Subject: Rotary axis for our desktop routers

Hello,

We own desktop CNC routers that stand in schools and small workshops, and our own technicians keep them running. Users want to engrave and mill all the way round pens, handles, rings and small discs. We need a motor-driven rotary fourth axis with a hand-tightened, self-centring chuck, 600 a year.

It should hold round stock from 3 to 60 mm in diameter, and a workpiece of 0.5 kg close to the jaws. While cutting we need 1.4 N m at up to 100°/s, with 2.3 N m for short moments, and 300°/s between cuts. The cutter may push on the chuck with 50 N from any side, and users will tighten the chuck with up to 10 N m. A 20 mm bar should run true within 0.1 mm close to the jaws.

The axis lies level on our riser, which is 30 mm high, 60 mm wide and 40 mm long along the axis. Four M5 screws come up through it, 40 mm apart across and 24 mm along, and stand 8 mm proud. Please stay within 180 mm along the axis, 150 mm across and 100 mm in height, cables aside, and under 2 kg, because the table moves.

The cabinet has 24 V at 1 A and a free driver for a two-phase stepper, up to 0.5 A a phase, with screw terminals. Our spare motors have a NEMA 17 face, and our faceplates an M14 x 1 thread; both must fit.

The routers run about six hours a day, indoors and dry, in wood dust and plastic and aluminium chips, under an interlocked hood. Drive parts that wear should be standard items from more than one maker, and should come off without disturbing the spindle's bearings.

Regards,
Head of Field Service

The designer's answer:

**What the cutter asks of the axis**

Three loads matter. The drive must give 1.4 N m at 100°/s and 2.3 N m briefly. The cutter's 50 N bends the spindle, worst at the jaw tips. The user's 10 N m on the chuck should not reach the spindle at all.

The riser sets the proportions. It is only 40 mm long, so the bearings sit close together and the chuck overhangs. With the spindle 19 mm above the riser, the axis is 49 mm above the table, and everything that turns must stay inside that radius.

**Getting 1.4 N m from a NEMA 17 motor**

A 42 x 47 mm stepper gives about 0.4 N m at standstill with 0.5 A, and about 0.25 N m up to 100 rpm with 0.35 A. Directly on the spindle it falls far short. At 6 : 1 and 95 % efficiency it gives 0.25 x 6 x 0.95 = 1.4 N m, and 0.4 x 6 x 0.95 = 2.3 N m at the start. The 100°/s is then 100 rpm at the motor, and 300°/s is 300 rpm.

- An in-line planetary reducer is too long. Block, chuck and motor make 40 + 80 + 47 = 167 mm, which leaves 13 mm for reducer and coupling.
- A 20 : 1 worm would need 1,000 rpm for the fast moves, where a 33 ohm stepper on 24 V has little torque left.
- One toothed belt puts the motor beside the block.

A 3 mm pitch belt with 20 and 120 teeth needs a wheel of 115 mm, which hits the table. MXL, at 2.032 mm, needs 77.6 mm, or 82 mm over the flanges.

A round-toothed belt would have less play. MXL belts and pulleys follow ISO standards and come from many makers, which suits an owner who does the repairs. The price is play of 0.04 mm in the large pulley and 0.17 mm in the small one: 0.21 / 38.8 = 0.3° at the spindle when the load reverses.

The 140-tooth belt sets 62.55 mm between centres and keeps six to seven teeth in mesh on the small pulley. At 1.4 N m it pulls 1.4 / 0.0388 = 36 N, against 45 N that it bears for good. A stall at 2.4 N m pulls 62 N, for moments only.

**A short spindle with a long overhang**

Two flanged 12 x 28 x 8 bearings seat against the block's ends. Their flanges put the ball rows 35 mm apart, the most that a 40 mm block allows without housings outside it. The block then has one straight bore with no shoulders, cut in one pass, so both seats line up.

The cutter's 50 N acts up to 83 mm beyond the front balls, so it loads the front bearing with 50 x 118 / 35 = 169 N. The belt adds less than 40 N. That is small for a bearing rated at about 5 kN.

At the jaw tips, 83 mm out, 50 N bends the 12 mm spindle to 4,150 / 170 = 24 MPa. Bending between the bearings alone moves the tips by 0.019 mm. A 10 mm spindle would double that.

The inner rings are held between a sleeve in front and a collar behind. A wave washer under the collar, squeezed by 0.35 mm at 195 N/mm, preloads both bearings with about 70 N, so a 50 N pull doesn't open them.

**One ground bar and a separate nose**

The M14 thread and its shoulder are larger than the spindle. Made in one piece, 22 mm bar would have to be turned down to 12 mm over 77.5 of its 127 mm. Instead the spindle is C45 bright bar, ground between centres to three fits: sliding for pulley, collar and rear bearing, light press for the front bearing, full press for the sleeve.

The C45 sleeve carries the thread, a 15 mm register that centres the chuck, and 19 mm spanner flats. The chuck goes on with 8 N m, over three times what the drive can exert, so the motor can't unscrew it.

A faceplate with a 15 mm bore, at least 4 mm deep, behind its thread seats on the same shoulder. One without it would stop against the register, which stands only 0.5 mm proud of the thread all round, too little to seat on. For these a loose C45 ring goes in the box, 22 mm across, 15.1 mm in the bore and 5 mm long, with its ends turned parallel. It slips over the 4 mm register in the chuck's place, and the plate seats on it, 1 mm clear of the register. The thread alone then centres the plate.

**Holding 3 to 60 mm**

A collet set can't reach 60 mm, and independent jaws don't centre themselves. A three-jaw scroll chuck does both. A key and pinions would add a gear train, so the user turns the scroll ring directly: by hand first, then with two loose 5 mm bars, one in the ring and one in the body. The bars are separate tools. The 10 N m stays between the two bars.

The spiral advances 4.5 mm a turn. At its smallest radius, 15.5 mm, its slope is 4.5 / 97 = 0.046, or 2.6°, so it doesn't run back. The jaws grip from 0.6 to 37.5 mm, and up to 66 mm when reversed.

Body and ring are 42CrMo4, used at about 30 HRC as sold. The jaws are case-hardened 16MnCr5. Their gripping lands are ground last, under load, with the chuck on its own spindle, which removes the errors of thread, register and spiral together at the opening where it is done, 12 mm. At other openings some of the spiral's error returns.

**Making 600 a year**

This volume suits bar and sheet. The block is milled from 6061-T6. The 3 mm motor plate and the stainless washer behind the scroll ring are laser-cut. Spindle, collar, sleeve, chuck body, scroll ring and the loose ring for faceplates are turned, with milling where needed; the jaws are milled. Aluminium matters for the mass: block and large pulley in steel would add about 0.7 kg and break the 2 kg limit.

Motor, bearings, belt, both pulleys, shim, wave washer, circlip and screws are bought.

**Putting it together, and changing a belt**

The rear bearing is pressed into the block and the plate screwed over it. Spindle, sleeve, shim and front bearing go in as one unit, then washer and collar. A gauge sets the motor in its slots, 1 mm each way, for 25 N in each belt span, and its screws are tightened.

The belt is looped over both pulleys, and the two slide onto their shafts together. For a new belt, four set screws are loosened and both pulleys drawn off. The bearings and the motor's position stay untouched.

Four loose leads run from the motor to the driver's terminals. No cable crosses a moving joint.

**Against the brief**

- Stock of 3 to 60 mm: met, 0.6 to 66 mm, with reversed jaws for the large sizes.
- 0.5 kg workpiece: met; its 5 N is a tenth of the cutting load.
- 1.4 N m at 100°/s: to be tested; the sum gives 1.42 N m, which leaves the motor almost no margin. If it falls short, the current must rise above 0.35 A and the motor's heat be worked out.
- 300°/s between cuts: to be tested; we expect about 0.7 N m to be left at the motor's 300 rpm.
- 2.3 N m for short moments: to be tested; the sum gives only 2.28 N m, just short. If the test confirms this, we must find a motor with more torque at 0.5 A. The belt's slack span is loose at this load.
- 50 N on the chuck: met for strength, 24 MPa in the spindle even at the jaw tips, of about 100 that C45 bears in rotation under a press fit. Along the rim of a 60 mm disc it asks for 50 x 0.03 = 1.5 N m, just above what the drive gives for good. Do such cuts last longer than moments? Then the drive must be stronger.
- 10 N m of tightening: to be tested; we expect about 750 N a jaw. The bars' length and steel are still to be worked out.
- 0.1 mm run-out: to be tested on a bar.
- Room: met, 155.5 mm long, and 128 x 88 mm with the jaws fully open.
- Under 2 kg: met on an estimate of 1.55 kg.
- Riser: met; the screws' 8 mm enter 10 mm of thread, fully open jaws clear the table by 5 mm, the pulley by 8 mm.
- Supply: met; 2 x 0.35² x 33 = 8 W for good, 16.5 W at 0.5 A, plus at most 4 W of mechanical work, of the cabinet's 24 W.
- NEMA 17: missed for spare motors without a round 6 mm shaft, 24 mm long; only the motor's face is sure to fit. Before release we must add a motor pulley bored for your spare motors, whose shaft diameter, shaft length and torque at 0.5 A we need from you. The model doesn't include this pulley yet.
- M14 x 1: met for faceplates with a 15 mm bore behind the thread; open for the others until the loose ring is drawn. Like the two bars, this ring isn't in the model.
- Wearing parts: met for the pitch and tooth form of belt and pulleys. The 10 mm width is more than the standard MXL widths, so a second maker has to be confirmed. The widest standard belt, 6.4 mm, would bear only 45 x 6.4 / 10 = 29 N of the 36 N: would you accept stock belts and pulleys in 10 mm, if a second maker offers them?
- Six hours a day in dust: to be tested; only the bearings' shields keep dust out.

These weak spots stay open:

- The 0.3° of play shows when a cut reverses the load. On a 60 mm disc that is 0.16 mm: is it fine enough for your engraving?
- Above 50 x 0.0388 = 1.9 N m the slack span loses its tension, so tooth jump must be tested at peak torque. Keeping it taut takes 2.3 / 0.0388 / 2 = 30 N a span, which belt and motor must bear.
- The belt loads the motor shaft with 2 x 25 x sin 59° = 43 N, and with 62 N at a stall, which the motor's supplier must confirm.
- The belt covers two motor screws, so tension can't be adjusted with it in place. Your technicians need the gauge, which we have yet to draw.
- Without current nothing holds the spindle, and there is no encoder to notice lost steps. Do you need a brake or an encoder?
- The spindle is solid, so bars up to 13 mm enter only 14.5 mm behind the chuck's face. Must longer ones pass through?
- Nothing stops the jaws from being wound right out; 5 mm beyond full opening they reach the table. The chuck needs a stop that comes off for reversing them.
- A chuck moved to another axis loses its truing, so chuck and spindle must be marked as a pair.
- The belt is open and relies on your hood. Please confirm that its interlock stops this axis too.

design.py (build123d, millimetres) builds the pieces and their assembly, and ends with product, the parts list, where each made piece names the folder of its shop programs. Its other words: bodies: what moves as one, the first standing still; joins: how the copies of a body hold; joints: a tree, each at 0 in the pose drawn; holds_by: the pair that keeps a setting, or hand, or load; flexible: thin and springy; stops: copies that meet at the end of a range; couples: gears, screws, belts and cables; cables: drawn only; order: each copy with the way it comes from, and how far; show: about six seconds of the product at work; stands: false if it is held, hung or bolted down; mounted: what a wall, door or bench holds; comes_out: pulls right out; part_of: the larger machine; in_place: wound, tied or threaded where it sits; carries: the load of its use; yearly: how many are made in a year; spec: the ratings, loads, sizes and flows of such a product; drives: what moves each axis; tools: tool points with their payload. Part 1 of 2:

FILE: design.py
"""Belt-driven rotary fourth axis, 1 : 6, with a three-jaw lever scroll chuck."""
from math import atan, atan2, cos, degrees, pi, radians, sin, sqrt, tan

from build123d import *


# ---- Threads: pitch and clearance hole by diameter
PITCH = {3: 0.5, 4: 0.7, 5: 0.8, 14: 1.0}
CLEARANCE = {3: 3.4, 4: 4.5}
CARBIDE_POINT, HSS_POINT = 140, 118
EDGE = 0.5  # lead-in on bores and shaft ends

# ---- Bearing block
BLOCK_W, BLOCK_L, BLOCK_DEPTH, BLOCK_BEVEL, BLOCK_EDGE = 52, 40, 39, 12, 0.4
CENTRE_HEIGHT = 19  # spindle to mounting face
MOUNT_D, MOUNT_ACROSS, MOUNT_ALONG, MOUNT_SINK = 5, 40, 24, 7
MOUNT_TAP, MOUNT_DRILL = 10, 13  # depths
PLATE_SCREW_D, PLATE_SCREW_SQUARE = 4, 28
PLATE_SCREW_L, PLATE_TAP, PLATE_DRILL = 10, 9, 11.5

# ---- Spindle bearings: F6001ZZ, flanged, with C3 clearance for the pressed rings
BEARING_D, BEARING_W, BEARING_FLANGE_D, BEARING_FLANGE_T = 28, 8, 30.5, 1.5
BEARING_INSIDE = (16.7, 24, 4.76, 8)  # inner ring across, outer ring's bore, ball, balls
BEARING_EDGE, SHIELD_GAP, BALL_PLAY = 0.3, 0.1, 0.03
SEAT_PRESS, FRONT_PRESS = 0.02, 0.005  # N7 in the block, k5 under the front bearing
SLIP = 0.012  # g6 under the rear bearing, the collar and the pulley, which all slide
# A three-wave washer between the collar and the rear inner ring preloads both bearings: 195 N/mm x 0.35 = 70 N.
PRELOAD_D, PRELOAD_BORE, PRELOAD_T, PRELOAD_FREE, PRELOAD_GAP = 17, 12.3, 0.3, 0.75, 0.4
SHIM_D, SHIM_T = 18, 1  # DIN 988

# ---- Belt drive, all from stock: MXL, ISO 5296 belt on ISO 5294 pulleys
BELT_PITCH, BELT_TEETH, BELT_W, BELT_BACK, CORD_HEIGHT = 2.032, 140, 10, 0.63, 0.254
BELT_TOOTH_H, BELT_TOOTH_ROOT, BELT_TOOTH_TIP = 0.46, 1.1, 0.76
BIG_TEETH, SMALL_TEETH, TOOTH_FACE = 120, 20, 12
GROOVE_DEPTH, GROOVE_FLOOR, GROOVE_FLANK = 0.64, 0.67, 20  # for 24 grooves and more
SMALL_GROOVE_FLOOR = 0.8  # the standard's wider groove for fewer
BIG_HUB_D, BIG_HUB_L, BIG_SCREW_D = 54, 9.5, 5
BIG_SCREW_Z, BIG_SCREW_L, BIG_SCREW_RELIEF_D, BIG_SCREW_RELIEF = 4.75, 12, 5.5, 8
BIG_SCREW_ANGLES = (0, 90)
FLANGE_D, FLANGE_T, FLANGE_SEAT_D, FLANGE_FLAT_D, FLANGE_FLARE, FLANGE_PLAY = 82, 1, 59, 77, 10, 0.3
SWAGE_H, SWAGE_LIP, SWAGE_GROOVE_D, SWAGE_GROOVE_W = 0.5, 0.7, 56.4, 1.5
SMALL_HUB_D, SMALL_HUB_L, SMALL_EDGE, SMALL_SCREW_D, SMALL_SCREW_L, SMALL_SCREW_SINK = 15.5, 7.5, 0.3, 4, 4, 4.8
SMALL_SCREW_ANGLES = (180, 270)
SMALL_FLANGE_D, SMALL_FLANGE_T, SMALL_FLANGE_FLAT_D, SMALL_FLANGE_LEAD = 15, 0.8, 12.5, 0.25
SMALL_SWAGE_D, SMALL_SWAGE_H = 9.3, 0.4

# ---- Motor: NEMA 17 face
MOTOR_W, MOTOR_L, CAP_L, CAP_CORNER, CAP_EDGE, STACK_ROUND_D = 42, 47, 8.5, 4, 0.8, 50
MOTOR_SCREW_D, MOTOR_SCREW_SQUARE, MOTOR_SCREW_L, PILOT_D, PILOT_H = 3, 31, 8, 22, 2
MOTOR_SHAFT_D, MOTOR_SHAFT_OUT, FRONT_HOLE_D, REAR_HOLE_D = 6, 24, 8, 9
TIE_HEAD_D, TIE_HEAD_H, TIE_SINK_D, TIE_SINK = 5.4, 2.2, 6, 2.4
TIE_L = 39
LAMINATION, SEAM = 0.5, 0.08
GROMMET_W, GROMMET_H, LEAD_D, LEAD_PITCH, LEAD_HOLE_H = 7.5, 6, 1.3, 1.5, 3
LEAD_CORE_D, LEAD_STRIP = 0.6, 5
CAP_ROOM_R, CAP_ROOM_H, CAP_BOSS_D = 18.8, 6, 18.5
MOTOR_BEARING_D, MOTOR_BEARING_W, MOTOR_BEARING_INSIDE = 15, 5, (8.6, 12.6, 2.78, 7)  # 696ZZ
FRONT_BEARING_Z, REAR_BEARING_Z, WAVE_T, WAVE_D, WAVE_BORE = 1, 39.5, 0.5, 14.8, 11
POLES, POLE_W, POLE_TEETH, YOKE_R, STATOR_BORE, SHOE_D, SHOE_GAP = 8, 3.6, 6, 18, 26, 28.6, 1.4
ROTOR_TEETH, AIR_GAP, IRON_SLOT_W, IRON_SLOT_DEPTH = 50, 0.05, 0.9, 0.7
ROTOR_L, MAGNET_D, MAGNET_T, SPACER_D = 28, 22, 2.4, 8.5
FORMER_T, FORMER_H, FORMER_CHEEK_W, COIL_FROM, COIL_TO, COIL_T = 0.5, 3.3, 8, 14.6, 17.7, 2.6
BOARD_T, BOARD_BORE, BOARD_FROM, PAD_R, PAD_D, PAD_H = 0.8, 21, 5, 14.5, 1.3, 1.2

# ---- Motor plate
PLATE_T, PLATE_END, PLATE_STEP_X = 3, 84, 46
PLATE_PILOT_PLAY, PILOT_PLAY = 0.4, 0.5
SLOT_TRAVEL = 1  # the motor's travel each way, to tension the belt

# ---- Spindle, collar and adapter sleeve
SPINDLE_D = 12
SPINDLE_L, FLAT_DEPTH, FLAT_L, CENTRE_HOLE_D = 100, 0.5, 8, 3
COLLAR_D, COLLAR_L, COLLAR_SCREW_D, COLLAR_SCREW_L, COLLAR_SCREW_Z = 18, 8.6, 4, 4, 3.8  # the wall's 3 of thread bear twice a set screw's push
NECK_D, NECK_W = 11.4, 4  # the collar's screws bear here, and their marks stay below the journal
SLEEVE_D, SLEEVE_L, SLEEVE_EDGE, SPANNER_AF, SPANNER_L, SPANNER_R = 22, 30, 0.8, 19, 11, 3
SLEEVE_SCREW_D, SLEEVE_SCREW_L, SLEEVE_SCREW_Z = 5, 6, 10
SLEEVE_PRESS = 0.024  # p6 in H7: the fit centres the sleeve and bears the chuck's overhang, the screws lock it
SLEEVE_DRILL_D, SLEEVE_DRILL, SLEEVE_BORED_D, SLEEVE_REAM = 10, 23.5, 11.8, 22.2  # the spindle's end stops on the bored floor
NOSE_D = 14
NOSE_L, RELIEF_D, RELIEF_W, NOSE_EDGE = 19.5, 12.6, 2, 0.8
REGISTER_D, REGISTER_L, REGISTER_PLAY = 15, 4, 0.02

# ---- Chuck; its heights count from the rear face of the body's disc
BODY_D, BODY_T, BODY_EDGE, HUB_D, HUB_L, HUB_EDGE = 61.5, 12, 0.8, 28, 22, 0.8
HUB_PLAY, CHUCK_TAP, END_PLAY = 0.03, 22, 0.1
JAWS, WAY_W, WAY_NECK, TONGUE_FROM, TONGUE_TO = 3, 10, 5.5, 3.3, 9.3
BAR_D, BODY_BAR_SINK, BODY_BAR_Z, RING_BAR_SINK, RING_BARS = 5, 6.5, 6, 6, 6
BODY_BAR_DEPTH, RING_BAR_DEPTH = 12, 8
RING_D, RING_T, RING_EDGE, RING_L, SCROLL_D, RECESS_D, RECESS_DEPTH = 68, 7.5, 0.5, 11, 61, 49, 1
GRIP_MODULE, GRIP_FLANK = 0.4, 25  # the ring's straight knurl is hobbed
SCROLL_PITCH, RIB_W, RIB_H, RIB_END_R, RIB_ARCS, ARCS_A_TURN = 4.5, 2, 2.4, 29.75, 19, 6
RIB_END_ANGLE = -80  # from the first bar hole
WASHER_D, WASHER_T, WASHER_PLAY = 42, 2, 0.3
CLIP_GROOVE_D, CLIP_GROOVE_W, CLIP_T, CLIP_BACK, CLIP_TIP, CLIP_LUG, CLIP_HOLE_D, CLIP_GAP = 26.6, 1.6, 1.5, 3.2, 1.6, 4.7, 2, 3  # DIN 471, 28 x 1.5
JAW_L, JAW_LAND, JAW_POINT, JAW_FOOT = 25, 1, 30, 0.2
JAW_SIDE_PLAY, JAW_TONGUE_PLAY = 0.05, 0.03  # both ground after hardening, each jaw to its own way
GUIDE_R, JAW_NECK_PLAY = 0.5, 1.2  # the grooves' corners are round for the quench, and lie clear of the tongues
GUIDE_LEAD = 1.6  # so far from each end the grooves open at 45 degrees, to find the tongues
TRUE_D, TRUE_STOCK = 12, 0.12  # the gripping lands are ground at this opening in the finished chuck, under load
DOT_D, DOT_PITCH, DOT_R, DOT_BESIDE = 1.2, 2.2, 27, 7.5  # one, two or three dots number each jaw and its way
JAW_H, STEP_H, STEP_AT, STEP_R, RIDGE_DEPTH, RIDGE_R = 26, 5, (10.5, 18.5), 11, 1.1, 18
NOTCHES, NOTCH_FIRST, NOTCH_PITCH, NOTCH_DEPTH = 3, 3.2, 3.8, 1.1
TOOTH_TIP, TOOTH_PLAY, TOOTH_R = -2.2, 0.1, 15
TOOTH_MARGIN = 2.5  # no stub tooth lies within this of an end, so a jaw comes free of the spiral with 3 of its guide still on the tongues
WAY_FLOOR = -2.6  # the ways go on through the hub, under the jaws' teeth
GRIP_D, GRIP_MAX = 19.5, 37.5  # as set, and fully open: the second tooth of jaw 3 has then just passed the rib's end
# Wound out and put back heel first, with jaws 1 and 2 changing places, the jaws grip up to 66 across in their steps.

# ---- The pose
SPINDLE_ANGLE, COLLAR_ANGLE, CHUCK_ANGLE, RING_ANGLE, CLIP_ANGLE = 23, 62, 159, 35, -35

# ---- Worked out
SEAT_D = BEARING_D - SEAT_PRESS
STACK_L = MOTOR_L - 2 * CAP_L
BIG_R, SMALL_R = (teeth * BELT_PITCH / (2 * pi) for teeth in (BIG_TEETH, SMALL_TEETH))
BELT_L = BELT_TEETH * BELT_PITCH
HALF_WRAP = 1.0  # on the small pulley, in radians: it settles where the belt is taut
for _ in range(30):
    HALF_WRAP = atan(HALF_WRAP + (BELT_L / 2 - pi * BIG_R) / (BIG_R - SMALL_R))
CENTRES, SPAN = (BIG_R - SMALL_R) / cos(HALF_WRAP), (BIG_R - SMALL_R) * tan(HALF_WRAP)
MOTOR_Y = MOTOR_W / 2 - CENTRE_HEIGHT
MOTOR_X = sqrt(CENTRES**2 - MOTOR_Y**2)
DRIVE_ANGLE = degrees(atan2(MOTOR_Y, MOTOR_X))
TEETH_Z = BIG_HUB_L + SWAGE_H + FLANGE_T
PULLEY_L = TEETH_Z + TOOTH_FACE + FLANGE_T + SWAGE_H
SMALL_SCREW_Z = TOOTH_FACE + SMALL_HUB_L / 2
BLOCK_Z = PULLEY_L + COLLAR_L + PRELOAD_GAP + BEARING_FLANGE_T
PLATE_Z = BLOCK_Z - PLATE_T
SHIM_Z = BLOCK_Z + BLOCK_L + BEARING_FLANGE_T
SLEEVE_Z = SHIM_Z + SHIM_T
CHUCK_Z = SLEEVE_Z + SLEEVE_L + HUB_L
NECK_Z = PULLEY_L + COLLAR_SCREW_Z
SLEEVE_SEAT_L = SPINDLE_L - SLEEVE_Z
# (diameter, from, to) of the spindle's three ground lengths
JOURNALS = [(SPINDLE_D - SLIP, 0, SHIM_Z - BEARING_W), (SPINDLE_D + FRONT_PRESS, SHIM_Z - BEARING_W, SLEEVE_Z), (SPINDLE_D + SLEEVE_PRESS, SLEEVE_Z, SPINDLE_L)]
WASHER_Z = -RING_L + RECESS_DEPTH - END_PLAY - WASHER_T
CLIP_Z = WASHER_Z - CLIP_T
JAW_W = WAY_W - JAW_SIDE_PLAY
GRIP_MIN = JAW_LAND * tan(radians(JAW_POINT))  # the jaws' points meet
JAW_FEED = SCROLL_PITCH / 360
LEAD_Z = MOTOR_L - CAP_L + FORMER_H + BOARD_T + LEAD_D / 2 + 0.05
UP = (Align.CENTER, Align.CENTER, Align.MIN)
DOWN = (Align.CENTER, Align.CENTER, Align.MAX)


def polar(r, angle, centre=(0, 0)):
    return centre[0] + r * cos(radians(angle)), centre[1] + r * sin(radians(angle))


def square(side):
    return [(x * side / 2, y * side / 2) for x, y in ((1, 1), (-1, 1), (-1, -1), (1, -1))]


def radial(r, angle, z):
    """A plane at radius r that looks away from the Z axis."""
    return Plane((*polar(r, angle), z), x_dir=(0, 0, 1), z_dir=(*polar(1, angle), 0))


def half_section(points):
    """A sketch of (radius, z) corners, to revolve about Z."""
    with BuildSketch(Plane.XZ) as section:
        with BuildLine():
            Polyline(*points, close=True)
        make_face()
    return section.sketch


def point_depth(d, point=CARBIDE_POINT):
    return d / 2 / tan(radians(point / 2))


def blind_hole(d, depth, sink, drill_d=None, drill_depth=None, point=CARBIDE_POINT):
    """A countersunk blind hole along -Z, to subtract; a tapped one goes on at its drill's size."""
    drill_d, drill_depth = drill_d or d, drill_depth or depth
    deeper = [(drill_d / 2, -depth), (drill_d / 2, -drill_depth)] if drill_depth > depth else []
    with BuildPart() as hole:
        revolve(half_section([(0, 0), (sink / 2, 0), (d / 2, (d - sink) / 2), (d / 2, -depth), *deeper, (0, -drill_depth - point_depth(drill_d, point))]), Axis.Z)
    return hole.part


def bush_section(d, bore, length, edge=EDGE, lead=EDGE):
    """Corners of a plain bush with all four edges chamfered."""
    r, b = d / 2, bore / 2
    return [(b + lead, 0), (r - edge, 0), (r, edge), (r, length - edge), (r - edge, length), (b + lead, length), (b, length - lead), (b, lead)]


def grooves(count, r, depth, floor, flank):
    """A sketch of straight-flanked grooves round a rim of radius r, with one on +X."""
    rise = 1.1 * depth
    mouth = floor / 2 + rise * tan(radians(flank))
    with BuildSketch() as gaps:
        with PolarLocations(r - depth, count):
            Polygon((0, -floor / 2), (rise, -mouth), (rise, mouth), (0, floor / 2), align=None)
    return gaps.sketch


def plain_ring(d, bore, length):
    with BuildPart() as ring:
        with BuildSketch():
            Circle(d / 2)
            Circle(bore / 2, mode=Mode.SUBTRACT)
        extrude(amount=length)
    return ring.part


# ---------------------------------------------------------------- frame
BLOCK_BACK = BLOCK_DEPTH - CENTRE_HEIGHT
BLOCK_OUTLINE = [(-BLOCK_W / 2, -CENTRE_HEIGHT), (BLOCK_W / 2, -CENTRE_HEIGHT), (BLOCK_W / 2, BLOCK_BACK - BLOCK_BEVEL),
                 (BLOCK_W / 2 - BLOCK_BEVEL, BLOCK_BACK), (BLOCK_BEVEL - BLOCK_W / 2, BLOCK_BACK), (-BLOCK_W / 2, BLOCK_BACK - BLOCK_BEVEL)]
MOUNT_HOLES = [(x * MOUNT_ACROSS / 2, (BLOCK_L + z * MOUNT_ALONG) / 2) for x, z in square(2)]
PLATE_BACK = MOTOR_W - CENTRE_HEIGHT
PLATE_OUTLINE = [BLOCK_OUTLINE[0], (PLATE_END - CAP_CORNER, -CENTRE_HEIGHT), (PLATE_END, CAP_CORNER - CENTRE_HEIGHT), (PLATE_END, PLATE_BACK - CAP_CORNER),
                 (PLATE_END - CAP_CORNER, PLATE_BACK), (PLATE_STEP_X, PLATE_BACK), (PLATE_STEP_X - PLATE_BACK + BLOCK_BACK, BLOCK_BACK), *BLOCK_OUTLINE[4:]]
# (x, y, width) of the slots for the motor's screws and its NEMA 17 pilot
MOTOR_SLOTS = [(MOTOR_X + x, MOTOR_Y + y, CLEARANCE[MOTOR_SCREW_D]) for x, y in square(MOTOR_SCREW_SQUARE)] + [(MOTOR_X, MOTOR_Y, PILOT_D + PILOT_PLAY)]


def make_bearing_block():
    mount_hole = blind_hole(MOUNT_D, MOUNT_TAP, MOUNT_SINK, MOUNT_D - PITCH[MOUNT_D], MOUNT_DRILL)
    plate_hole = blind_hole(PLATE_SCREW_D, PLATE_TAP, PLATE_SCREW_D + EDGE, PLATE_SCREW_D - PITCH[PLATE_SCREW_D], PLATE_DRILL)
    with BuildPart() as block:
        with BuildSketch():
            Polygon(*BLOCK_OUTLINE, align=None)
        extrude(amount=BLOCK_L)
        chamfer(block.edges().filter_by(Plane.XY) + block.edges().filter_by(Axis.Z).group_by(Axis.Y)[0], BLOCK_EDGE)
        Hole(SEAT_D / 2)  # one bore seats both F6001 bearings
        chamfer(block.edges().filter_by(GeomType.CIRCLE), EDGE)
        with Locations(*[Plane((x, -CENTRE_HEIGHT, z), z_dir=(0, -1, 0)) for x, z in MOUNT_HOLES]):
            add(mount_hole, mode=Mode.SUBTRACT)
        with Locations(*[Plane((x, y, 0), z_dir=(0, 0, -1)) for x, y in square(PLATE_SCREW_SQUARE)]):
            add(plate_hole, mode=Mode.SUBTRACT)
    return block.part


def make_motor_plate():
    with BuildPart() as plate:
        with BuildSketch():
            Polygon(*PLATE_OUTLINE, align=None)
            Circle((BEARING_FLANGE_D + PLATE_PILOT_PLAY) / 2, mode=Mode.SUBTRACT)  # centres on the rear bearing's flange
            with Locations(*square(PLATE_SCREW_SQUARE)):
                Circle(CLEARANCE[PLATE_SCREW_D] / 2, mode=Mode.SUBTRACT)
            for x, y, width in MOTOR_SLOTS:
                with Locations((x, y)):
                    SlotCenterToCenter(2 * SLOT_TRAVEL, width, mode=Mode.SUBTRACT)
        extrude(amount=PLATE_T)
    return plate.part


# ---------------------------------------------------------------- spindle
# (angle, height) of the flats under the set screws of pulley and sleeve
SPINDLE_FLATS = [(a, BIG_SCREW_Z + EDGE) for a in BIG_SCREW_ANGLES] + [(a, SLEEVE_Z + SLEEVE_SCREW_Z) for a in (0, 180)]
FLAT_R = SPINDLE_D / 2 - FLAT_DEPTH


def make_spindle():
    rear, *steps, front = [(d / 2, z) for d, *ends in JOURNALS for z in ends]
    centre_r, centre_depth = CENTRE_HOLE_D / 2, point_depth(CENTRE_HOLE_D, 60)
    neck = plain_ring(COLLAR_D, NECK_D, NECK_W)
    with BuildPart() as spindle:
        revolve(half_section([(0, centre_depth), (centre_r, 0), (rear[0] - EDGE, 0), (rear[0], EDGE), *steps, (front[0], SPINDLE_L - EDGE), (front[0] - EDGE, SPINDLE_L),
                              (centre_r, SPINDLE_L), (0, SPINDLE_L - centre_depth)]), Axis.Z)
        with Locations((0, 0, NECK_Z - NECK_W / 2)):
            add(neck, mode=Mode.SUBTRACT)
        with Locations(*[radial(FLAT_R, angle, z) for angle, z in SPINDLE_FLATS]):
            Box(FLAT_L, SPINDLE_D, 2 * FLAT_DEPTH, align=UP, mode=Mode.SUBTRACT)
    return spindle.part


def make_spindle_collar():
    with BuildPart() as collar:
        revolve(half_section(bush_section(COLLAR_D, SPINDLE_D, COLLAR_L)), Axis.Z)
        with Locations((0, 0, COLLAR_SCREW_Z)):
            Cylinder(COLLAR_SCREW_D / 2, COLLAR_D, rotation=(0, 90, 0), mode=Mode.SUBTRACT)
    return collar.part


def make_adapter_sleeve():
    r, bore, register, nose = SLEEVE_D / 2, SPINDLE_D / 2, (REGISTER_D - REGISTER_PLAY) / 2, NOSE_D / 2
    relief, top = SLEEVE_L + REGISTER_L, SLEEVE_L + NOSE_L
    with BuildPart() as sleeve:
        revolve(half_section([(bore + EDGE, 0), (r - SLEEVE_EDGE, 0), (r, SLEEVE_EDGE), (r, SLEEVE_L - EDGE), (r - EDGE, SLEEVE_L), (register, SLEEVE_L),
                              (register, relief - EDGE), (register - EDGE, relief), (RELIEF_D / 2, relief), (RELIEF_D / 2, relief + RELIEF_W), (nose, relief + RELIEF_W),
                              (nose, top - NOSE_EDGE), (nose - NOSE_EDGE, top), (0, top), (0, SLEEVE_DRILL + point_depth(SLEEVE_DRILL_D)),
                              (SLEEVE_DRILL_D / 2, SLEEVE_DRILL), (SLEEVE_DRILL_D / 2, SLEEVE_SEAT_L), (SLEEVE_BORED_D / 2, SLEEVE_SEAT_L),
                              (SLEEVE_BORED_D / 2, SLEEVE_REAM), (bore, SLEEVE_REAM), (bore, EDGE)]), Axis.Z)
        with BuildSketch(Plane.XZ):  # the spanner flats run out in a radius
            with Locations(*[(side * (SPANNER_AF + SLEEVE_D) / 2, SLEEVE_L) for side in (1, -1)]):
                RectangleRounded(SLEEVE_D, 2 * SPANNER_L, SPANNER_R)
        extrude(amount=r, both=True, mode=Mode.SUBTRACT)
        with Locations((0, 0, SLEEVE_SCREW_Z)):
            Cylinder(SLEEVE_SCREW_D / 2, SLEEVE_D, rotation=(0, 90, 0), mode=Mode.SUBTRACT)
    return sleeve.part


# ---------------------------------------------------------------- belt drive
def belt_grooves(teeth, floor):
    """The MXL grooves of a pulley."""
    return grooves(teeth, teeth * BELT_PITCH / (2 * pi) - CORD_HEIGHT, GROOVE_DEPTH, floor, GROOVE_FLANK)


def make_spindle_pulley():
    """The body of a stock pulley, swaged over its two flanges."""
    bore, hub, seat, rim = SPINDLE_D / 2, BIG_HUB_D / 2, FLANGE_SEAT_D / 2, BIG_R - CORD_HEIGHT
    top = TEETH_Z + TOOTH_FACE
    gaps = belt_grooves(BIG_TEETH, GROOVE_FLOOR)
    with BuildPart() as pulley:
        revolve(half_section([(bore + EDGE, 0), (hub - EDGE, 0), (hub, EDGE), (hub, BIG_HUB_L), (seat, BIG_HUB_L), (seat, TEETH_Z), (rim, TEETH_Z), (rim, top),
                              (seat, top), (seat, PULLEY_L), (bore + EDGE, PULLEY_L), (bore, PULLEY_L - EDGE), (bore, EDGE)]), Axis.Z)
        with BuildSketch(Plane.XY.offset(TEETH_Z)):
            add(gaps)
        extrude(amount=TOOTH_FACE, mode=Mode.SUBTRACT)
        with Locations(*[radial(hub, angle, BIG_SCREW_Z) for angle in BIG_SCREW_ANGLES]):
            CounterBoreHole(BIG_SCREW_D / 2, BIG_SCREW_RELIEF_D / 2, BIG_SCREW_RELIEF, hub - bore / 2)
        for face, inward in ((BIG_HUB_L, 1), (PULLEY_L, -1)):
            under, vee = face + inward * SWAGE_H, SWAGE_GROOVE_D / 2
            revolve(half_section([(seat, face), (seat + SWAGE_LIP, face), (seat + SWAGE_LIP, under), (seat, under)]), Axis.Z)
            revolve(half_section([(vee - SWAGE_GROOVE_W / 2, face), (vee + SWAGE_GROOVE_W / 2, face), (vee, under)]), Axis.Z, mode=Mode.SUBTRACT)
    return pulley.part


def flange_face(z, reach):
    """(radius, z) of the knee and the rim on a face of the large flange, z above its flat underside."""
    knee = (FLANGE_FLAT_D / 2 - z * tan(radians(FLANGE_FLARE / 2)), z)
    return [knee, polar(reach - z * tan(radians(FLANGE_FLARE / 2)), FLANGE_FLARE, knee)]


FLANGE_REACH = (FLANGE_D - FLANGE_FLAT_D) / 2 / cos(radians(FLANGE_FLARE))


def make_pulley_flange():
    bore = (FLANGE_SEAT_D + FLANGE_PLAY) / 2
    with BuildPart() as flange:
        revolve(half_section([(bore, 0), *flange_face(0, FLANGE_REACH), *flange_face(FLANGE_T, FLANGE_REACH)[::-1], (bore, FLANGE_T)]), Axis.Z)
    return flange.part


def make_motor_pulley():
    """A stock pulley with one swaged flange; its teeth begin at z = 0."""
    bore, hub, rim, flange, swage = MOTOR_SHAFT_D / 2, SMALL_HUB_D / 2, SMALL_R - CORD_HEIGHT, SMALL_FLANGE_D / 2, SMALL_SWAGE_D / 2
    top, foot, e = TOOTH_FACE + SMALL_HUB_L, -SMALL_FLANGE_T, SMALL_EDGE
    gaps = belt_grooves(SMALL_TEETH, SMALL_GROOVE_FLOOR).rotate(Axis.Z, RIM_ANGLE)
    with BuildPart() as pulley:
        revolve(half_section([(bore, foot - SMALL_SWAGE_H), (swage, foot - SMALL_SWAGE_H), (swage, foot), (flange, foot), (flange, -SMALL_FLANGE_LEAD),
                              (SMALL_FLANGE_FLAT_D / 2, 0), (rim, 0), (rim, TOOTH_FACE), (hub - e, TOOTH_FACE), (hub, TOOTH_FACE + e),
                              (hub, top - e), (hub - e, top), (bore + EDGE, top), (bore, top - EDGE)]), Axis.Z)
        extrude(gaps, TOOTH_FACE, dir=(0, 0, 1), mode=Mode.SUBTRACT)
        with Locations(*[radial(hub, angle, SMALL_SCREW_Z) for angle in SMALL_SCREW_ANGLES]):
            CounterSinkHole(SMALL_SCREW_D / 2, SMALL_SCREW_SINK / 2, hub, 90)
    return pulley.part


def on_belt(s):
    """Place and outward direction of the belt's cord, s along it anticlockwise from the far side of the small pulley."""
    if s > BELT_L / 2:
        (x, y), way = on_belt(BELT_L - s)
        return (x, -y), -way
    leave, past = degrees(HALF_WRAP), s - SMALL_R * HALF_WRAP
    if past <= 0:
        return polar(SMALL_R, degrees(s / SMALL_R), (CENTRES, 0)), degrees(s / SMALL_R)
    if past <= SPAN:
        return polar(past, leave + 90, polar(SMALL_R, leave, (CENTRES, 0))), leave
    way = leave + degrees((past - SPAN) / BIG_R)
    return polar(BIG_R, way), way


# how far the belt's teeth stand on from its line of symmetry, to lie in the large pulley's grooves
BELT_PHASE = radians((SPINDLE_ANGLE - DRIVE_ANGLE) % (360 / BIG_TEETH)) * BIG_R
RIM_ANGLE = DRIVE_ANGLE + degrees(BELT_PHASE / SMALL_R)


def make_belt():
    leave, land = degrees(HALF_WRAP), -CORD_HEIGHT
    with BuildPart() as belt:
        with BuildSketch():
            for out, mode in ((land + BELT_BACK, Mode.ADD), (land, Mode.SUBTRACT)):
                big, small = BIG_R + out, SMALL_R + out
                with BuildLine():
                    near = ThreePointArc(polar(small, -leave, (CENTRES, 0)), (CENTRES + small, 0), polar(small, leave, (CENTRES, 0)))
                    far = ThreePointArc(polar(big, leave), (-big, 0), polar(big, -leave))
                    Line(near @ 1, far @ 0)
                    Line(far @ 1, near @ 0)
                make_face(mode=mode)
            with Locations(*[Location(*on_belt((BELT_PHASE + k * BELT_PITCH) % BELT_L)) for k in range(BELT_TEETH)]):
                Polygon((land - BELT_TOOTH_H, -BELT_TOOTH_TIP / 2), (land, -BELT_TOOTH_ROOT / 2), (0, -BELT_TOOTH_ROOT / 2),
                        (0, BELT_TOOTH_ROOT / 2), (land, BELT_TOOTH_ROOT / 2), (land - BELT_TOOTH_H, BELT_TOOTH_TIP / 2), align=None)
        extrude(amount=BELT_W)
    return belt.part


# ---------------------------------------------------------------- chuck
JAW_ANGLES = [-k * 360 / JAWS for k in range(JAWS)]  # jaws 1, 2 and 3, as the spiral's start meets them when the ring closes
BODY_BAR_ANGLES = [angle + 180 / JAWS for angle in JAW_ANGLES]
RING_BAR_ANGLES = [k * 360 / RING_BARS for k in range(RING_BARS)]
RING_BAR_Z = -RING_L + RING_T / 2
SERRATIONS = round(RING_D / GRIP_MODULE) - 2
CHUCK_BORE = NOSE_D - PITCH[NOSE_D]
SCROLL_TOP, SCROLL_FLOOR = -END_PLAY, -END_PLAY - RIB_H
# The spiral is a chain of arcs; it strays 0.02 from the true curve, alike under all three jaws
SPIRAL_OFFSET = SCROLL_PITCH / (2 * pi)  # the spiral's centre of curvature lies so far beside a radius
WAY_DOTS = [tuple(Vector(DOT_R - k * DOT_PITCH, DOT_BESIDE).rotate(Axis.Z, angle))[:2] for n, angle in enumerate(JAW_ANGLES) for k in range(n + 1)]


def dot():
    """The mark of a 90 degree spot drill, along -Z, to subtract."""
    with BuildPart() as mark:
        Cone(0, DOT_D / 2, DOT_D / 2, align=DOWN)
    return mark.part


def make_chuck_body():
    r, hub, bore, back = BODY_D / 2, (HUB_D - HUB_PLAY) / 2, CHUCK_BORE / 2, -HUB_L
    groove, seat = WASHER_Z - CLIP_T, back + REGISTER_L + EDGE
    bar_hole, mark = blind_hole(BAR_D, BODY_BAR_DEPTH, BODY_BAR_SINK, point=HSS_POINT), dot()
    with BuildPart() as body:
        revolve(half_section([(REGISTER_D / 2 + EDGE, back), (hub - HUB_EDGE, back), (hub, back + HUB_EDGE),
                              (hub, groove), (CLIP_GROOVE_D / 2, groove), (CLIP_GROOVE_D / 2, groove + CLIP_GROOVE_W), (hub, groove + CLIP_GROOVE_W),
                              (hub, 0), (r - BODY_EDGE, 0), (r, BODY_EDGE), (r, BODY_T - BODY_EDGE), (r - BODY_EDGE, BODY_T), (bore + EDGE, BODY_T), (bore, BODY_T - EDGE),
                              (bore, back + CHUCK_TAP), (NOSE_D / 2, back + CHUCK_TAP), (NOSE_D / 2, seat), (REGISTER_D / 2, seat), (REGISTER_D / 2, back + EDGE)]), Axis.Z)
        for width, low, high in ((WAY_W, WAY_FLOOR, TONGUE_FROM), (WAY_NECK, TONGUE_FROM, TONGUE_TO), (WAY_W, TONGUE_TO, BODY_T)):
            with BuildSketch(Plane.XY.offset(low)):
                with PolarLocations(r / 2, JAWS):
                    Rectangle(r, width)
            extrude(amount=high - low, mode=Mode.SUBTRACT)
        with Locations(*[radial(r, angle, BODY_BAR_Z) for angle in BODY_BAR_ANGLES]):
            add(bar_hole, mode=Mode.SUBTRACT)
        with Locations(*[(x, y, BODY_T) for x, y in WAY_DOTS]):
            add(mark, mode=Mode.SUBTRACT)
    return body.part


def spiral_arc(k, out):
    """Centre, radius, first and last angle of the k-th arc inward of the spiral that lies out beyond the rib's inner flank."""
    step, sweep = SCROLL_PITCH / ARCS_A_TURN, 360 / ARCS_A_TURN
    start = RIB_END_ANGLE + k * sweep
    return polar(step / 2 / sin(radians(sweep / 2)), start + sweep / 2 - 90), RIB_END_R + out - step * (k + 0.5), start, start + sweep


def make_scroll_ring():
    r, bore, back, front = RING_D / 2, HUB_D / 2, -RING_L, -RING_L + RING_T
    floor = back + RECESS_DEPTH
    serrations = grooves(SERRATIONS, r, 2.25 * GRIP_MODULE, GRIP_MODULE * (pi / 2 - 2.5 * tan(radians(GRIP_FLANK))), GRIP_FLANK)
    bar_hole = blind_hole(BAR_D, RING_BAR_DEPTH, RING_BAR_SINK, point=HSS_POINT)
    with BuildPart() as ring:
        revolve(half_section([(bore + EDGE, floor), (RECESS_D / 2 - RECESS_DEPTH, floor), (RECESS_D / 2, back), (r - RING_EDGE, back), (r, back + RING_EDGE),
                              (r, front - RING_EDGE), (r - RING_EDGE, front), (SCROLL_D / 2, front), (SCROLL_D / 2, SCROLL_FLOOR),
                              (bore + EDGE, SCROLL_FLOOR), (bore, SCROLL_FLOOR - EDGE), (bore, floor + EDGE)]), Axis.Z)
        with BuildSketch(Plane.XY.offset(SCROLL_FLOOR)):
            with BuildLine():
                inner, outer = ([CenterArc(c, radius, a, b - a) for c, radius, a, b in (spiral_arc(k, out) for k in range(RIB_ARCS))] for out in (0, RIB_W))
                Line(inner[0] @ 0, outer[0] @ 0)
                Line(inner[-1] @ 1, outer[-1] @ 1)
            make_face()
            Circle(SCROLL_D / 2, mode=Mode.INTERSECT)
        extrude(amount=RIB_H)
        with BuildSketch(Plane.XY.offset(back)):
            add(serrations)
        extrude(amount=RING_T, mode=Mode.SUBTRACT)
        with Locations(*[radial(r, angle, RING_BAR_Z) for angle in RING_BAR_ANGLES]):
            add(bar_hole, mode=Mode.SUBTRACT)
    return ring.part


def make_thrust_washer():
    return plain_ring(WASHER_D, HUB_D + WASHER_PLAY, WASHER_T)


def jaw_outline(stock=0):
    """The jaw seen from its top, pointed at both ends, before its gripping land is trued to x = 0; with stock on its sides and its heel."""
    slope, side = tan(radians(JAW_POINT)), JAW_W / 2 + stock
    point = (side - JAW_LAND / 2) * slope
    half = [(-TRUE_STOCK, JAW_LAND / 2 - TRUE_STOCK / slope), (point, side), (JAW_L - point, side), (JAW_L + stock, JAW_LAND / 2 - stock / slope)]
    return [(x, -y) for x, y in half] + half[::-1]


def jaw_teeth(number):
    """(front, back) of each tooth of jaw 1, 2 or 3 from its gripping land; each jaw's stand a third of a pitch on."""
    along = CHUCK_ANGLE + JAW_ANGLES[number - 1] - RING_ANGLE - RIB_END_ANGLE
    groove = (RIB_END_R + RIB_W - along * JAW_FEED - GRIP_D / 2) % SCROLL_PITCH
    teeth = [(x + TOOTH_PLAY, x + SCROLL_PITCH - RIB_W - TOOTH_PLAY) for x in (groove + k * SCROLL_PITCH for k in range(-1, int(JAW_L / SCROLL_PITCH) + 1))]
    return [(front, back) for front, back in teeth if back > TOOTH_MARGIN and front < JAW_L - TOOTH_MARGIN]


STEP_TOPS = [JAW_H - k * STEP_H for k in range(len(STEP_AT))]
RIDGE_SWEEP = 2 * degrees(atan(WAY_W / RIDGE_R))  # past both sides of the jaw
NOTCH_HEIGHTS = [JAW_H - NOTCH_FIRST - k * NOTCH_PITCH for k in range(NOTCHES)]
GUIDE = (TONGUE_FROM - JAW_TONGUE_PLAY / 2, TONGUE_TO + JAW_TONGUE_PLAY / 2)
GUIDE_FLANK = [(0, GUIDE_LEAD), (GUIDE_LEAD, 0), (JAW_L - GUIDE_LEAD, 0), (JAW_L, GUIDE_LEAD)]  # (along the jaw, opened by)
JAW_NECK = WAY_NECK - JAW_NECK_PLAY
# The load tips a jaw through its play while it is trued, so that its land falls back toward the foot, and closes parallel on the work.
TRUE_TILT = JAW_TONGUE_PLAY / ((BODY_D - TRUE_D) / 2 - GUIDE_LEAD)


def jaw_dots(number):
    """Where a jaw's dots lie along the floor of its left groove."""
    return [JAW_L / 2 + (k - (number - 1) / 2) * DOT_PITCH for k in range(number)]


def guide_groove():
    """The groove in a jaw's left side, with a lead-in at each end, to subtract."""
    half = [(x, (GUIDE[1] - GUIDE[0]) / 2 + flare) for x, flare in GUIDE_FLANK]
    with BuildPart() as groove:
        with BuildSketch(Plane((0, JAW_NECK / 2, sum(GUIDE) / 2), x_dir=(1, 0, 0), z_dir=(0, 1, 0))):
            Polygon(*[(x, -y) for x, y in half], *half[::-1], align=None)
        extrude(amount=WAY_W)
        fillet(groove.edges().group_by(Axis.Y)[0].filter_by(Axis.Z, reverse=True), GUIDE_R)
    return groove.part


def make_jaw(number):
    groove, mark = guide_groove(), dot()
    with BuildSketch() as outline:
        Polygon(*jaw_outline(), align=None)
    with BuildPart() as jaw:
        extrude(outline.sketch.moved(Pos(Z=JAW_FOOT)), JAW_H - JAW_FOOT, dir=(0, 0, 1))
        for front, back in jaw_teeth(number):  # lenses, which pass the spiral's tightest turn either way round
            with BuildSketch(Plane.XY.offset(TOOTH_TIP)):
                with Locations((back - TOOTH_R, -SPIRAL_OFFSET)):
                    Circle(TOOTH_R)
                with Locations((front + TOOTH_R, SPIRAL_OFFSET)):
                    Circle(TOOTH_R, mode=Mode.INTERSECT)
                add(outline.sketch, mode=Mode.INTERSECT)
            extrude(amount=JAW_FOOT - TOOTH_TIP)
        for x, top in zip(STEP_AT, STEP_TOPS):
            with BuildSketch(Plane.XY.offset(top - STEP_H)):
                with Locations((x - STEP_R, 0)):
                    Rectangle(2 * JAW_L, STEP_R, align=(Align.MIN, Align.CENTER))
                    Circle(STEP_R, mode=Mode.SUBTRACT)
            extrude(amount=STEP_H, mode=Mode.SUBTRACT)
        for x, top in zip(STEP_AT, STEP_TOPS):
            r, d = RIDGE_R, RIDGE_DEPTH
            with BuildSketch(Plane.XZ.shift_origin((x - RIDGE_R, 0, 0)).rotated((0, 0, -RIDGE_SWEEP / 2))):  # three grooves round each step leave two ridges
                Polygon((r - d, top), (r, top - d), (r, top), align=None)
                Polygon((r - d, top - STEP_H / 2), (r, top - STEP_H / 2 - d), (r, top - STEP_H / 2 + d), align=None)
                Polygon((r - d, top - STEP_H), (r, top - STEP_H), (r, top - STEP_H + d), align=None)
            revolve(axis=Axis((x - r, 0, 0), (0, 0, 1)), revolution_arc=RIDGE_SWEEP, mode=Mode.SUBTRACT)
        with BuildSketch(Plane.XZ):  # the trued land, and its notches
            Polygon((-NOTCH_DEPTH, 0), (TRUE_TILT * JAW_H, 0), (0, JAW_H), (-NOTCH_DEPTH, JAW_H), align=None)
            for z in NOTCH_HEIGHTS:
                Polygon((NOTCH_DEPTH, z), (-NOTCH_DEPTH, z + 2 * NOTCH_DEPTH), (-NOTCH_DEPTH, z - 2 * NOTCH_DEPTH), align=None)
        extrude(amount=WAY_W, both=True, mode=Mode.SUBTRACT)
        add([groove, groove.mirror(Plane.XZ)], mode=Mode.SUBTRACT)
        with Locations(*[Plane((x, JAW_NECK / 2, sum(GUIDE) / 2), z_dir=(0, 1, 0)) for x in jaw_dots(number)]):
            add(mark, mode=Mode.SUBTRACT)
    return jaw.part


def make_jaw_1():
    return make_jaw(1)


def make_jaw_2():
    return make_jaw(2)


def make_jaw_3():
    return make_jaw(3)


# ---------------------------------------------------------------- standard parts
BUTTON = {3: (5.7, 1.65, 2, 1.04), 4: (7.6, 2.2, 2.5, 1.3)}  # ISO 7380: head across, high, key, socket depth
SET_KEY = {4: (2, 1.56), 5: (2.5, 1.95)}  # ISO 4026: key, socket depth


def make_button_screw(d, length):
    head, high, key, socket = BUTTON[d]
    r, tip = d / 2, 0.12 * d
    with BuildPart() as screw:
        with BuildSketch(Plane.XZ):
            with BuildLine():
                Polyline((0.2 * head, high), (0, high), (0, -length), (r - tip, -length), (r, tip - length), (r, 0), (head / 2, 0), (head / 2, 0.15 * high))
                RadiusArc((head / 2, 0.15 * high), (0.2 * head, high), -0.55 * head)
            make_face()
        revolve(axis=Axis.Z)
        with BuildSketch(Plane.XY.offset(high)):
            RegularPolygon(key / 2, 6, major_radius=False)
        extrude(amount=-socket, mode=Mode.SUBTRACT)
    return screw.part


def make_set_screw(d, length):
    key, socket = SET_KEY[d]
    r, tip = d / 2, 0.12 * d
    with BuildPart() as screw:
        revolve(half_section([(0, 0), (0, -length), (r - tip, -length), (r, tip - length), (r, -tip / 2), (r - tip / 2, 0)]), Axis.Z)
        with BuildSketch():
            RegularPolygon(key / 2, 6, major_radius=False)
        extrude(amount=-socket, mode=Mode.SUBTRACT)
    return screw.part


def outer_ring(bore, d, width, inner_d, outer_bore, ball_d, balls, flange=None):
    """A ball bearing's outer ring with both shields and the balls; a flange (across, thick) lies at z = 0."""
    r, race, lip, e = d / 2, outer_bore / 2, inner_d / 2 + SHIELD_GAP, BEARING_EDGE
    foot = [(flange[0] / 2 - e, 0), (flange[0] / 2, e), (flange[0] / 2, flange[1]), (r, flange[1])] if flange else [(r - e, 0), (r, e)]
    shields = [corner for z in (width - e, 2 * e) for corner in ((race, z), (lip, z), (lip, z - e), (race, z - e))]
    with BuildPart() as outer:
        revolve(half_section([(race, 0), *foot, (r, width - e), (r - e, width), (race, width), *shields]), Axis.Z)
        with Locations((0, 0, width / 2)), PolarLocations((bore + d) / 4, balls, start_angle=180 / balls):
            Sphere(ball_d / 2, rotation=(0, 0, 180))
    return outer.part


def inner_ring(bore, d, width, inner_d, outer_bore, ball_d, balls):
    with BuildPart() as inner:
        revolve(half_section(bush_section(inner_d, bore, width, BEARING_EDGE / 2, BEARING_EDGE)), Axis.Z)
        with Locations((0, 0, width / 2)):
            Torus((bore + d) / 4, ball_d / 2 + BALL_PLAY, mode=Mode.SUBTRACT)
    return inner.part


def make_bearing_outer():
    return outer_ring(SPINDLE_D, BEARING_D, BEARING_W, *BEARING_INSIDE, (BEARING_FLANGE_D, BEARING_FLANGE_T))


def make_bearing_inner():
    return inner_ring(SPINDLE_D, BEARING_D, BEARING_W, *BEARING_INSIDE)


def make_shim():
    return plain_ring(SHIM_D, SPINDLE_D, SHIM_T)


def make_preload_washer():
    # drawn flat in its gap
    return plain_ring(PRELOAD_D, PRELOAD_BORE, PRELOAD_GAP)


def make_circlip():
    r = CLIP_GROOVE_D / 2
    lugs = [polar(r + CLIP_LUG / 2, side * degrees((CLIP_GAP + CLIP_LUG) / 2 / (r + CLIP_LUG / 2))) for side in (1, -1)]
    with BuildPart() as clip:
        with BuildSketch():
            with Locations(((CLIP_TIP - CLIP_BACK) / 2, 0)):
                Circle(r + (CLIP_TIP + CLIP_BACK) / 2)
            with Locations(*lugs):
                Circle(CLIP_LUG / 2 + 0.1)
                Circle(CLIP_HOLE_D / 2, mode=Mode.SUBTRACT)
            Circle(r, mode=Mode.SUBTRACT)
            Rectangle(HUB_D, CLIP_GAP, align=(Align.MIN, Align.CENTER), mode=Mode.SUBTRACT)
        extrude(amount=CLIP_T)
    return clip.part


# ---------------------------------------------------------------- the bought motor; each cap is built with its outer face at z = 0
ROTOR_Z = (MOTOR_L - ROTOR_L) / 2
CORE_L = (ROTOR_L - MAGNET_T) / 2
LEAD_YS = [(k - 1.5) * LEAD_PITCH for k in range(4)]
WAVE_Z = REAR_BEARING_Z + MOTOR_BEARING_W


def octagon(r):
    with BuildSketch() as shape:
        RegularPolygon(r, POLES, major_radius=False, rotation=180 / POLES)
    return shape.sketch


def motor_cap(pocket_from, pocket_to, hole_d):
    with BuildPart() as cap:
        with BuildSketch():
            chamfer(Rectangle(MOTOR_W, MOTOR_W).vertices(), CAP_CORNER)
        extrude(amount=CAP_L)
        fillet(cap.edges().group_by(Axis.Z)[0], CAP_EDGE)
        with BuildSketch(Plane.XY.offset(CAP_L)):
            add(octagon(CAP_ROOM_R))
        extrude(amount=-CAP_ROOM_H, mode=Mode.SUBTRACT)
        Cylinder(CAP_BOSS_D / 2, pocket_to, align=UP)
        with Locations((0, 0, pocket_from)):
            Cylinder(MOTOR_BEARING_D / 2, CAP_L, align=UP, mode=Mode.SUBTRACT)
        Hole(hole_d / 2)
    return cap.part


def make_motor_front_cap():
    cap = motor_cap(FRONT_BEARING_Z, FRONT_BEARING_Z + MOTOR_BEARING_W, FRONT_HOLE_D)
    with BuildPart() as front:
        add(cap)
        revolve(half_section([(FRONT_HOLE_D / 2, 0), (FRONT_HOLE_D / 2, -PILOT_H), (PILOT_D / 2 - EDGE, -PILOT_H), (PILOT_D / 2, EDGE - PILOT_H), (PILOT_D / 2, 0)]), Axis.Z)
        with Locations(*square(MOTOR_SCREW_SQUARE)):
            Hole(MOTOR_SCREW_D / 2)
    return front.part


def make_motor_rear_cap():
    cap = motor_cap(MOTOR_L - WAVE_Z - WAVE_T, MOTOR_L - REAR_BEARING_Z, REAR_HOLE_D)
    with BuildPart() as rear:
        add(cap)
        with Locations(*[Plane((x, y, 0), z_dir=(0, 0, -1)) for x, y in square(MOTOR_SCREW_SQUARE)]):
            CounterBoreHole(MOTOR_SCREW_D / 2 + 0.1, TIE_SINK_D / 2, TIE_SINK)
        with Locations((MOTOR_W / 2, 0, CAP_L)):
            Box(2 * (MOTOR_W / 2 - YOKE_R), GROMMET_W, GROMMET_H, align=DOWN, mode=Mode.SUBTRACT)
    return rear.part


def make_motor_stator():
    pitch = 360 / ROTOR_TEETH
    with BuildSketch() as under_seam:
        Rectangle(MOTOR_W - 2 * SEAM, MOTOR_W - 2 * SEAM)
        Circle(STACK_ROUND_D / 2 - SEAM, mode=Mode.INTERSECT)
    with BuildPart() as stator:
        with BuildSketch():
            Rectangle(MOTOR_W, MOTOR_W)
            Circle(STACK_ROUND_D / 2, mode=Mode.INTERSECT)
            add(octagon(YOKE_R), mode=Mode.SUBTRACT)
            Circle(SHOE_D / 2)
            with PolarLocations(YOKE_R - POLE_W / 2, POLES):
                Rectangle(2 * POLE_W, POLE_W)
            Circle(STATOR_BORE / 2, mode=Mode.SUBTRACT)
            with PolarLocations(STATOR_BORE / 2, POLES, start_angle=180 / POLES):
                Rectangle(POLE_W, SHOE_GAP, mode=Mode.SUBTRACT)
            for k in range(POLE_TEETH - 1):
                with PolarLocations(STATOR_BORE / 2, POLES, start_angle=(k + 1 - POLE_TEETH / 2) * pitch):
                    Rectangle(2 * IRON_SLOT_DEPTH, IRON_SLOT_W, mode=Mode.SUBTRACT)
            with Locations(*square(MOTOR_SCREW_SQUARE)):
                Circle(MOTOR_SCREW_D / 2 + 0.1, mode=Mode.SUBTRACT)
        extrude(amount=STACK_L)
        with BuildSketch(*[Plane.XY.offset(k * LAMINATION - SEAM / 2) for k in range(1, round(STACK_L / LAMINATION))]):  # seams between the laminations
            Circle(STACK_ROUND_D)
            add(under_seam.sketch, mode=Mode.SUBTRACT)
        extrude(amount=SEAM, mode=Mode.SUBTRACT)
    return stator.part


def make_motor_former():
    """One half of the coil former, on the stack's end at z = 0; it lines the poles to the stack's middle."""
    with BuildPart() as former:
        with BuildSketch():
            add(octagon(YOKE_R + FORMER_T))
            add(octagon(COIL_TO), mode=Mode.SUBTRACT)
            with PolarLocations(COIL_FROM - FORMER_T / 2, POLES):
                Rectangle(FORMER_T, FORMER_CHEEK_W)
        extrude(amount=FORMER_H)
        with PolarLocations((COIL_FROM + COIL_TO) / 2, POLES):
            Box(COIL_TO - COIL_FROM, POLE_W + 2 * FORMER_T, FORMER_T, align=UP)
            with Locations(*[(0, side * (POLE_W + FORMER_T) / 2) for side in (1, -1)]):
                Box(COIL_TO - COIL_FROM, FORMER_T, STACK_L / 2 - FORMER_T, align=DOWN)
    return former.part


def make_motor_coil():
    """Wound round the pole on +X, about the stack's middle."""
    w, h = POLE_W + 2 * FORMER_T, STACK_L + 2 * FORMER_T
    with BuildPart() as coil:
        with BuildSketch(Plane.YZ.offset(COIL_FROM)):
            RectangleRounded(w + 2 * COIL_T, h + 2 * COIL_T, COIL_T)
            Rectangle(w, h, mode=Mode.SUBTRACT)
        extrude(amount=COIL_TO - COIL_FROM)
    return coil.part


def make_motor_board():
    """Joins the coils, four in series to a phase, to the leads' solder pads."""
    with BuildPart() as board:
        with BuildSketch():
            add(octagon(YOKE_R + FORMER_T))
            Circle(BOARD_BORE / 2, mode=Mode.SUBTRACT)
            with Locations((BOARD_FROM, 0)):
                Rectangle(MOTOR_W, MOTOR_W, align=(Align.MAX, Align.CENTER), mode=Mode.SUBTRACT)
        extrude(amount=BOARD_T)
        with Locations(*[(PAD_R, y, BOARD_T) for y in LEAD_YS]):
            Cylinder(PAD_D / 2, PAD_H, align=UP)
    return board.part


def make_motor_grommet():
    with BuildPart() as grommet:
        with BuildSketch(Plane.YZ.offset(CAP_ROOM_R)):
            Rectangle(GROMMET_W, GROMMET_H, align=(Align.CENTER, Align.MIN))
            with Locations((0, GROMMET_H - (LEAD_HOLE_H + 0.8) / 2)):
                RectangleRounded(len(LEAD_YS) * LEAD_PITCH + 0.2, LEAD_HOLE_H, LEAD_D / 2, mode=Mode.SUBTRACT)
        extrude(amount=MOTOR_W / 2 - CAP_ROOM_R)
    return grommet.part


def make_motor_tie_screw():
    with BuildPart() as screw:
        Cylinder(TIE_HEAD_D / 2, TIE_HEAD_H, align=UP)
        fillet(screw.edges().group_by(Axis.Z)[-1], TIE_HEAD_H / 2)
        Cylinder(MOTOR_SCREW_D / 2, TIE_L, align=DOWN)
        with Locations((0, 0, TIE_HEAD_H)), PolarLocations(0, 2, angular_range=180):
            Box(MOTOR_SCREW_D, MOTOR_SCREW_D / 4, TIE_HEAD_H * 0.7, align=DOWN, mode=Mode.SUBTRACT)
    return screw.part


def make_motor_shaft():
    r, top = MOTOR_SHAFT_D / 2, WAVE_Z + WAVE_T
    with BuildPart() as shaft:
        revolve(half_section([(0, -MOTOR_SHAFT_OUT), (r - EDGE, -MOTOR_SHAFT_OUT), (r, EDGE - MOTOR_SHAFT_OUT), (r, top - EDGE), (r - EDGE, top), (0, top)]), Axis.Z)
    return shaft.part


def make_motor_rotor_core():
    r = STATOR_BORE / 2 - AIR_GAP
    with BuildPart() as core:
        with BuildSketch():
            Circle(r)
            with PolarLocations(r, ROTOR_TEETH, start_angle=180 / ROTOR_TEETH):
                Rectangle(2 * IRON_SLOT_DEPTH, IRON_SLOT_W, mode=Mode.SUBTRACT)
            Circle(MOTOR_SHAFT_D / 2, mode=Mode.SUBTRACT)
        extrude(amount=CORE_L)
    return core.part


def make_motor_magnet():
    return plain_ring(MAGNET_D, MOTOR_SHAFT_D, MAGNET_T)


def make_motor_front_spacer():
    return plain_ring(SPACER_D, MOTOR_SHAFT_D, ROTOR_Z - FRONT_BEARING_Z - MOTOR_BEARING_W)


def make_motor_rear_spacer():
    return plain_ring(SPACER_D, MOTOR_SHAFT_D, REAR_BEARING_Z - ROTOR_Z - ROTOR_L)

def make_motor_bearing_outer():
    return outer_ring(MOTOR_SHAFT_D, MOTOR_BEARING_D, MOTOR_BEARING_W, *MOTOR_BEARING_INSIDE)


def make_motor_bearing_inner():
    return inner_ring(MOTOR_SHAFT_D, MOTOR_BEARING_D, MOTOR_BEARING_W, *MOTOR_BEARING_INSIDE)


def make_motor_wave_washer():
    # drawn flat in its gap
    return plain_ring(WAVE_D, WAVE_BORE, WAVE_T)


def at(z, angle=0, flip=False):
    """A place on the axis: at height z, turned about it, and upside down if flipped."""
    return Pos(Z=z) * Rot(Z=angle) * Rot(X=180 * flip)


if __name__ == "__main__":
    motor = Pos(MOTOR_X, MOTOR_Y, BLOCK_Z)
    small_pulley = Pos(MOTOR_X, MOTOR_Y, TEETH_Z)
    bearing_places = [at(BLOCK_Z - BEARING_FLANGE_T), at(SHIM_Z, flip=True)]
    jaw_places = [at(CHUCK_Z, CHUCK_ANGLE + angle) * Pos(X=GRIP_D / 2) for angle in JAW_ANGLES]
    bearing_outer, bearing_inner, pulley_flange = make_bearing_outer(), make_bearing_inner(), make_pulley_flange()
    plate_screw, motor_screw = make_button_screw(PLATE_SCREW_D, PLATE_SCREW_L), make_button_screw(MOTOR_SCREW_D, MOTOR_SCREW_L)
    sleeve_screw, collar_screw = make_set_screw(SLEEVE_SCREW_D, SLEEVE_SCREW_L), make_set_screw(COLLAR_SCREW_D, COLLAR_SCREW_L)
    big_screw, small_screw = make_set_screw(BIG_SCREW_D, BIG_SCREW_L), make_set_screw(SMALL_SCREW_D, SMALL_SCREW_L)
    former, coil, tie_screw, rotor_core = make_motor_former(), make_motor_coil(), make_motor_tie_screw(), make_motor_rotor_core()
    motor_outer, motor_inner = make_motor_bearing_outer(), make_motor_bearing_inner()
    assembly = Compound(children=[
        at(BLOCK_Z) * make_bearing_block(),  # Bearing block-1
        at(PLATE_Z) * make_motor_plate(),  # Motor plate-1
        *[Pos(x, y) * at(PLATE_Z, flip=True) * plate_screw for x, y in square(PLATE_SCREW_SQUARE)],  # Plate screw
        *[place * bearing_outer for place in bearing_places],  # Bearing outer ring
        *[place * bearing_inner for place in bearing_places],  # Bearing inner ring
        at(0, SPINDLE_ANGLE) * make_spindle(),  # Spindle-1
        at(SHIM_Z) * make_shim(),  # Shim-1
        at(SLEEVE_Z, SPINDLE_ANGLE) * make_adapter_sleeve(),  # Adapter sleeve-1
        *[radial(FLAT_R + SLEEVE_SCREW_L, SPINDLE_ANGLE + a, SLEEVE_Z + SLEEVE_SCREW_Z).location * sleeve_screw for a in (0, 180)],  # Sleeve set screw
        at(PULLEY_L + COLLAR_L) * make_preload_washer(),  # Preload washer-1
        at(PULLEY_L, COLLAR_ANGLE) * make_spindle_collar(),  # Spindle collar-1
        *[radial(NECK_D / 2 + COLLAR_SCREW_L, COLLAR_ANGLE + a, NECK_Z).location * collar_screw for a in (0, 180)],  # Collar set screw
        at(0, SPINDLE_ANGLE) * make_spindle_pulley(),  # Spindle pulley-1
        *[place * pulley_flange for place in (at(TEETH_Z, flip=True), at(TEETH_Z + TOOTH_FACE))],  # Pulley flange
        *[radial(FLAT_R + BIG_SCREW_L, SPINDLE_ANGLE + a, BIG_SCREW_Z).location * big_screw for a in BIG_SCREW_ANGLES],  # Pulley set screw
        at(TEETH_Z + EDGE, DRIVE_ANGLE) * make_belt(),  # Belt-1
        small_pulley * make_motor_pulley(),  # Motor pulley-1
        *[small_pulley * radial(MOTOR_SHAFT_D / 2 + SMALL_SCREW_L, a, SMALL_SCREW_Z).location * small_screw for a in SMALL_SCREW_ANGLES],  # Motor pulley set screw
        *[motor * Pos(x, y) * at(-PLATE_T, flip=True) * motor_screw for x, y in square(MOTOR_SCREW_SQUARE)],  # Motor screw
        motor * make_motor_front_cap(),  # Motor front cap-1
        motor * at(CAP_L) * make_motor_stator(),  # Motor stator-1
        motor * at(MOTOR_L, flip=True) * make_motor_rear_cap(),  # Motor rear cap-1
        *[motor * place * former for place in (at(CAP_L, flip=True), at(CAP_L + STACK_L))],  # Motor coil former
        *[motor * at(MOTOR_L / 2, k * 360 / POLES) * coil for k in range(POLES)],  # Motor coil
        motor * at(CAP_L + STACK_L + FORMER_H) * make_motor_board(),  # Motor connection board-1
        motor * at(CAP_L + STACK_L) * make_motor_grommet(),  # Motor grommet-1
        *[motor * Pos(x, y, MOTOR_L - TIE_SINK) * tie_screw for x, y in square(MOTOR_SCREW_SQUARE)],  # Motor tie screw
        *[motor * at(z) * motor_outer for z in (FRONT_BEARING_Z, REAR_BEARING_Z)],  # Motor bearing outer ring
        *[motor * at(z) * motor_inner for z in (FRONT_BEARING_Z, REAR_BEARING_Z)],  # Motor bearing inner ring
        motor * at(WAVE_Z) * make_motor_wave_washer(),  # Motor wave washer-1
        motor * make_motor_shaft(),  # Motor shaft-1
        *[motor * at(ROTOR_Z + k * (CORE_L + MAGNET_T), k * 180 / ROTOR_TEETH) * rotor_core for k in range(2)],  # Motor rotor core
        motor * at(ROTOR_Z + CORE_L) * make_motor_magnet(),  # Motor magnet-1
        motor * at(FRONT_BEARING_Z + MOTOR_BEARING_W) * make_motor_front_spacer(),  # Motor front spacer-1
        motor * at(ROTOR_Z + ROTOR_L) * make_motor_rear_spacer(),  # Motor rear spacer-1
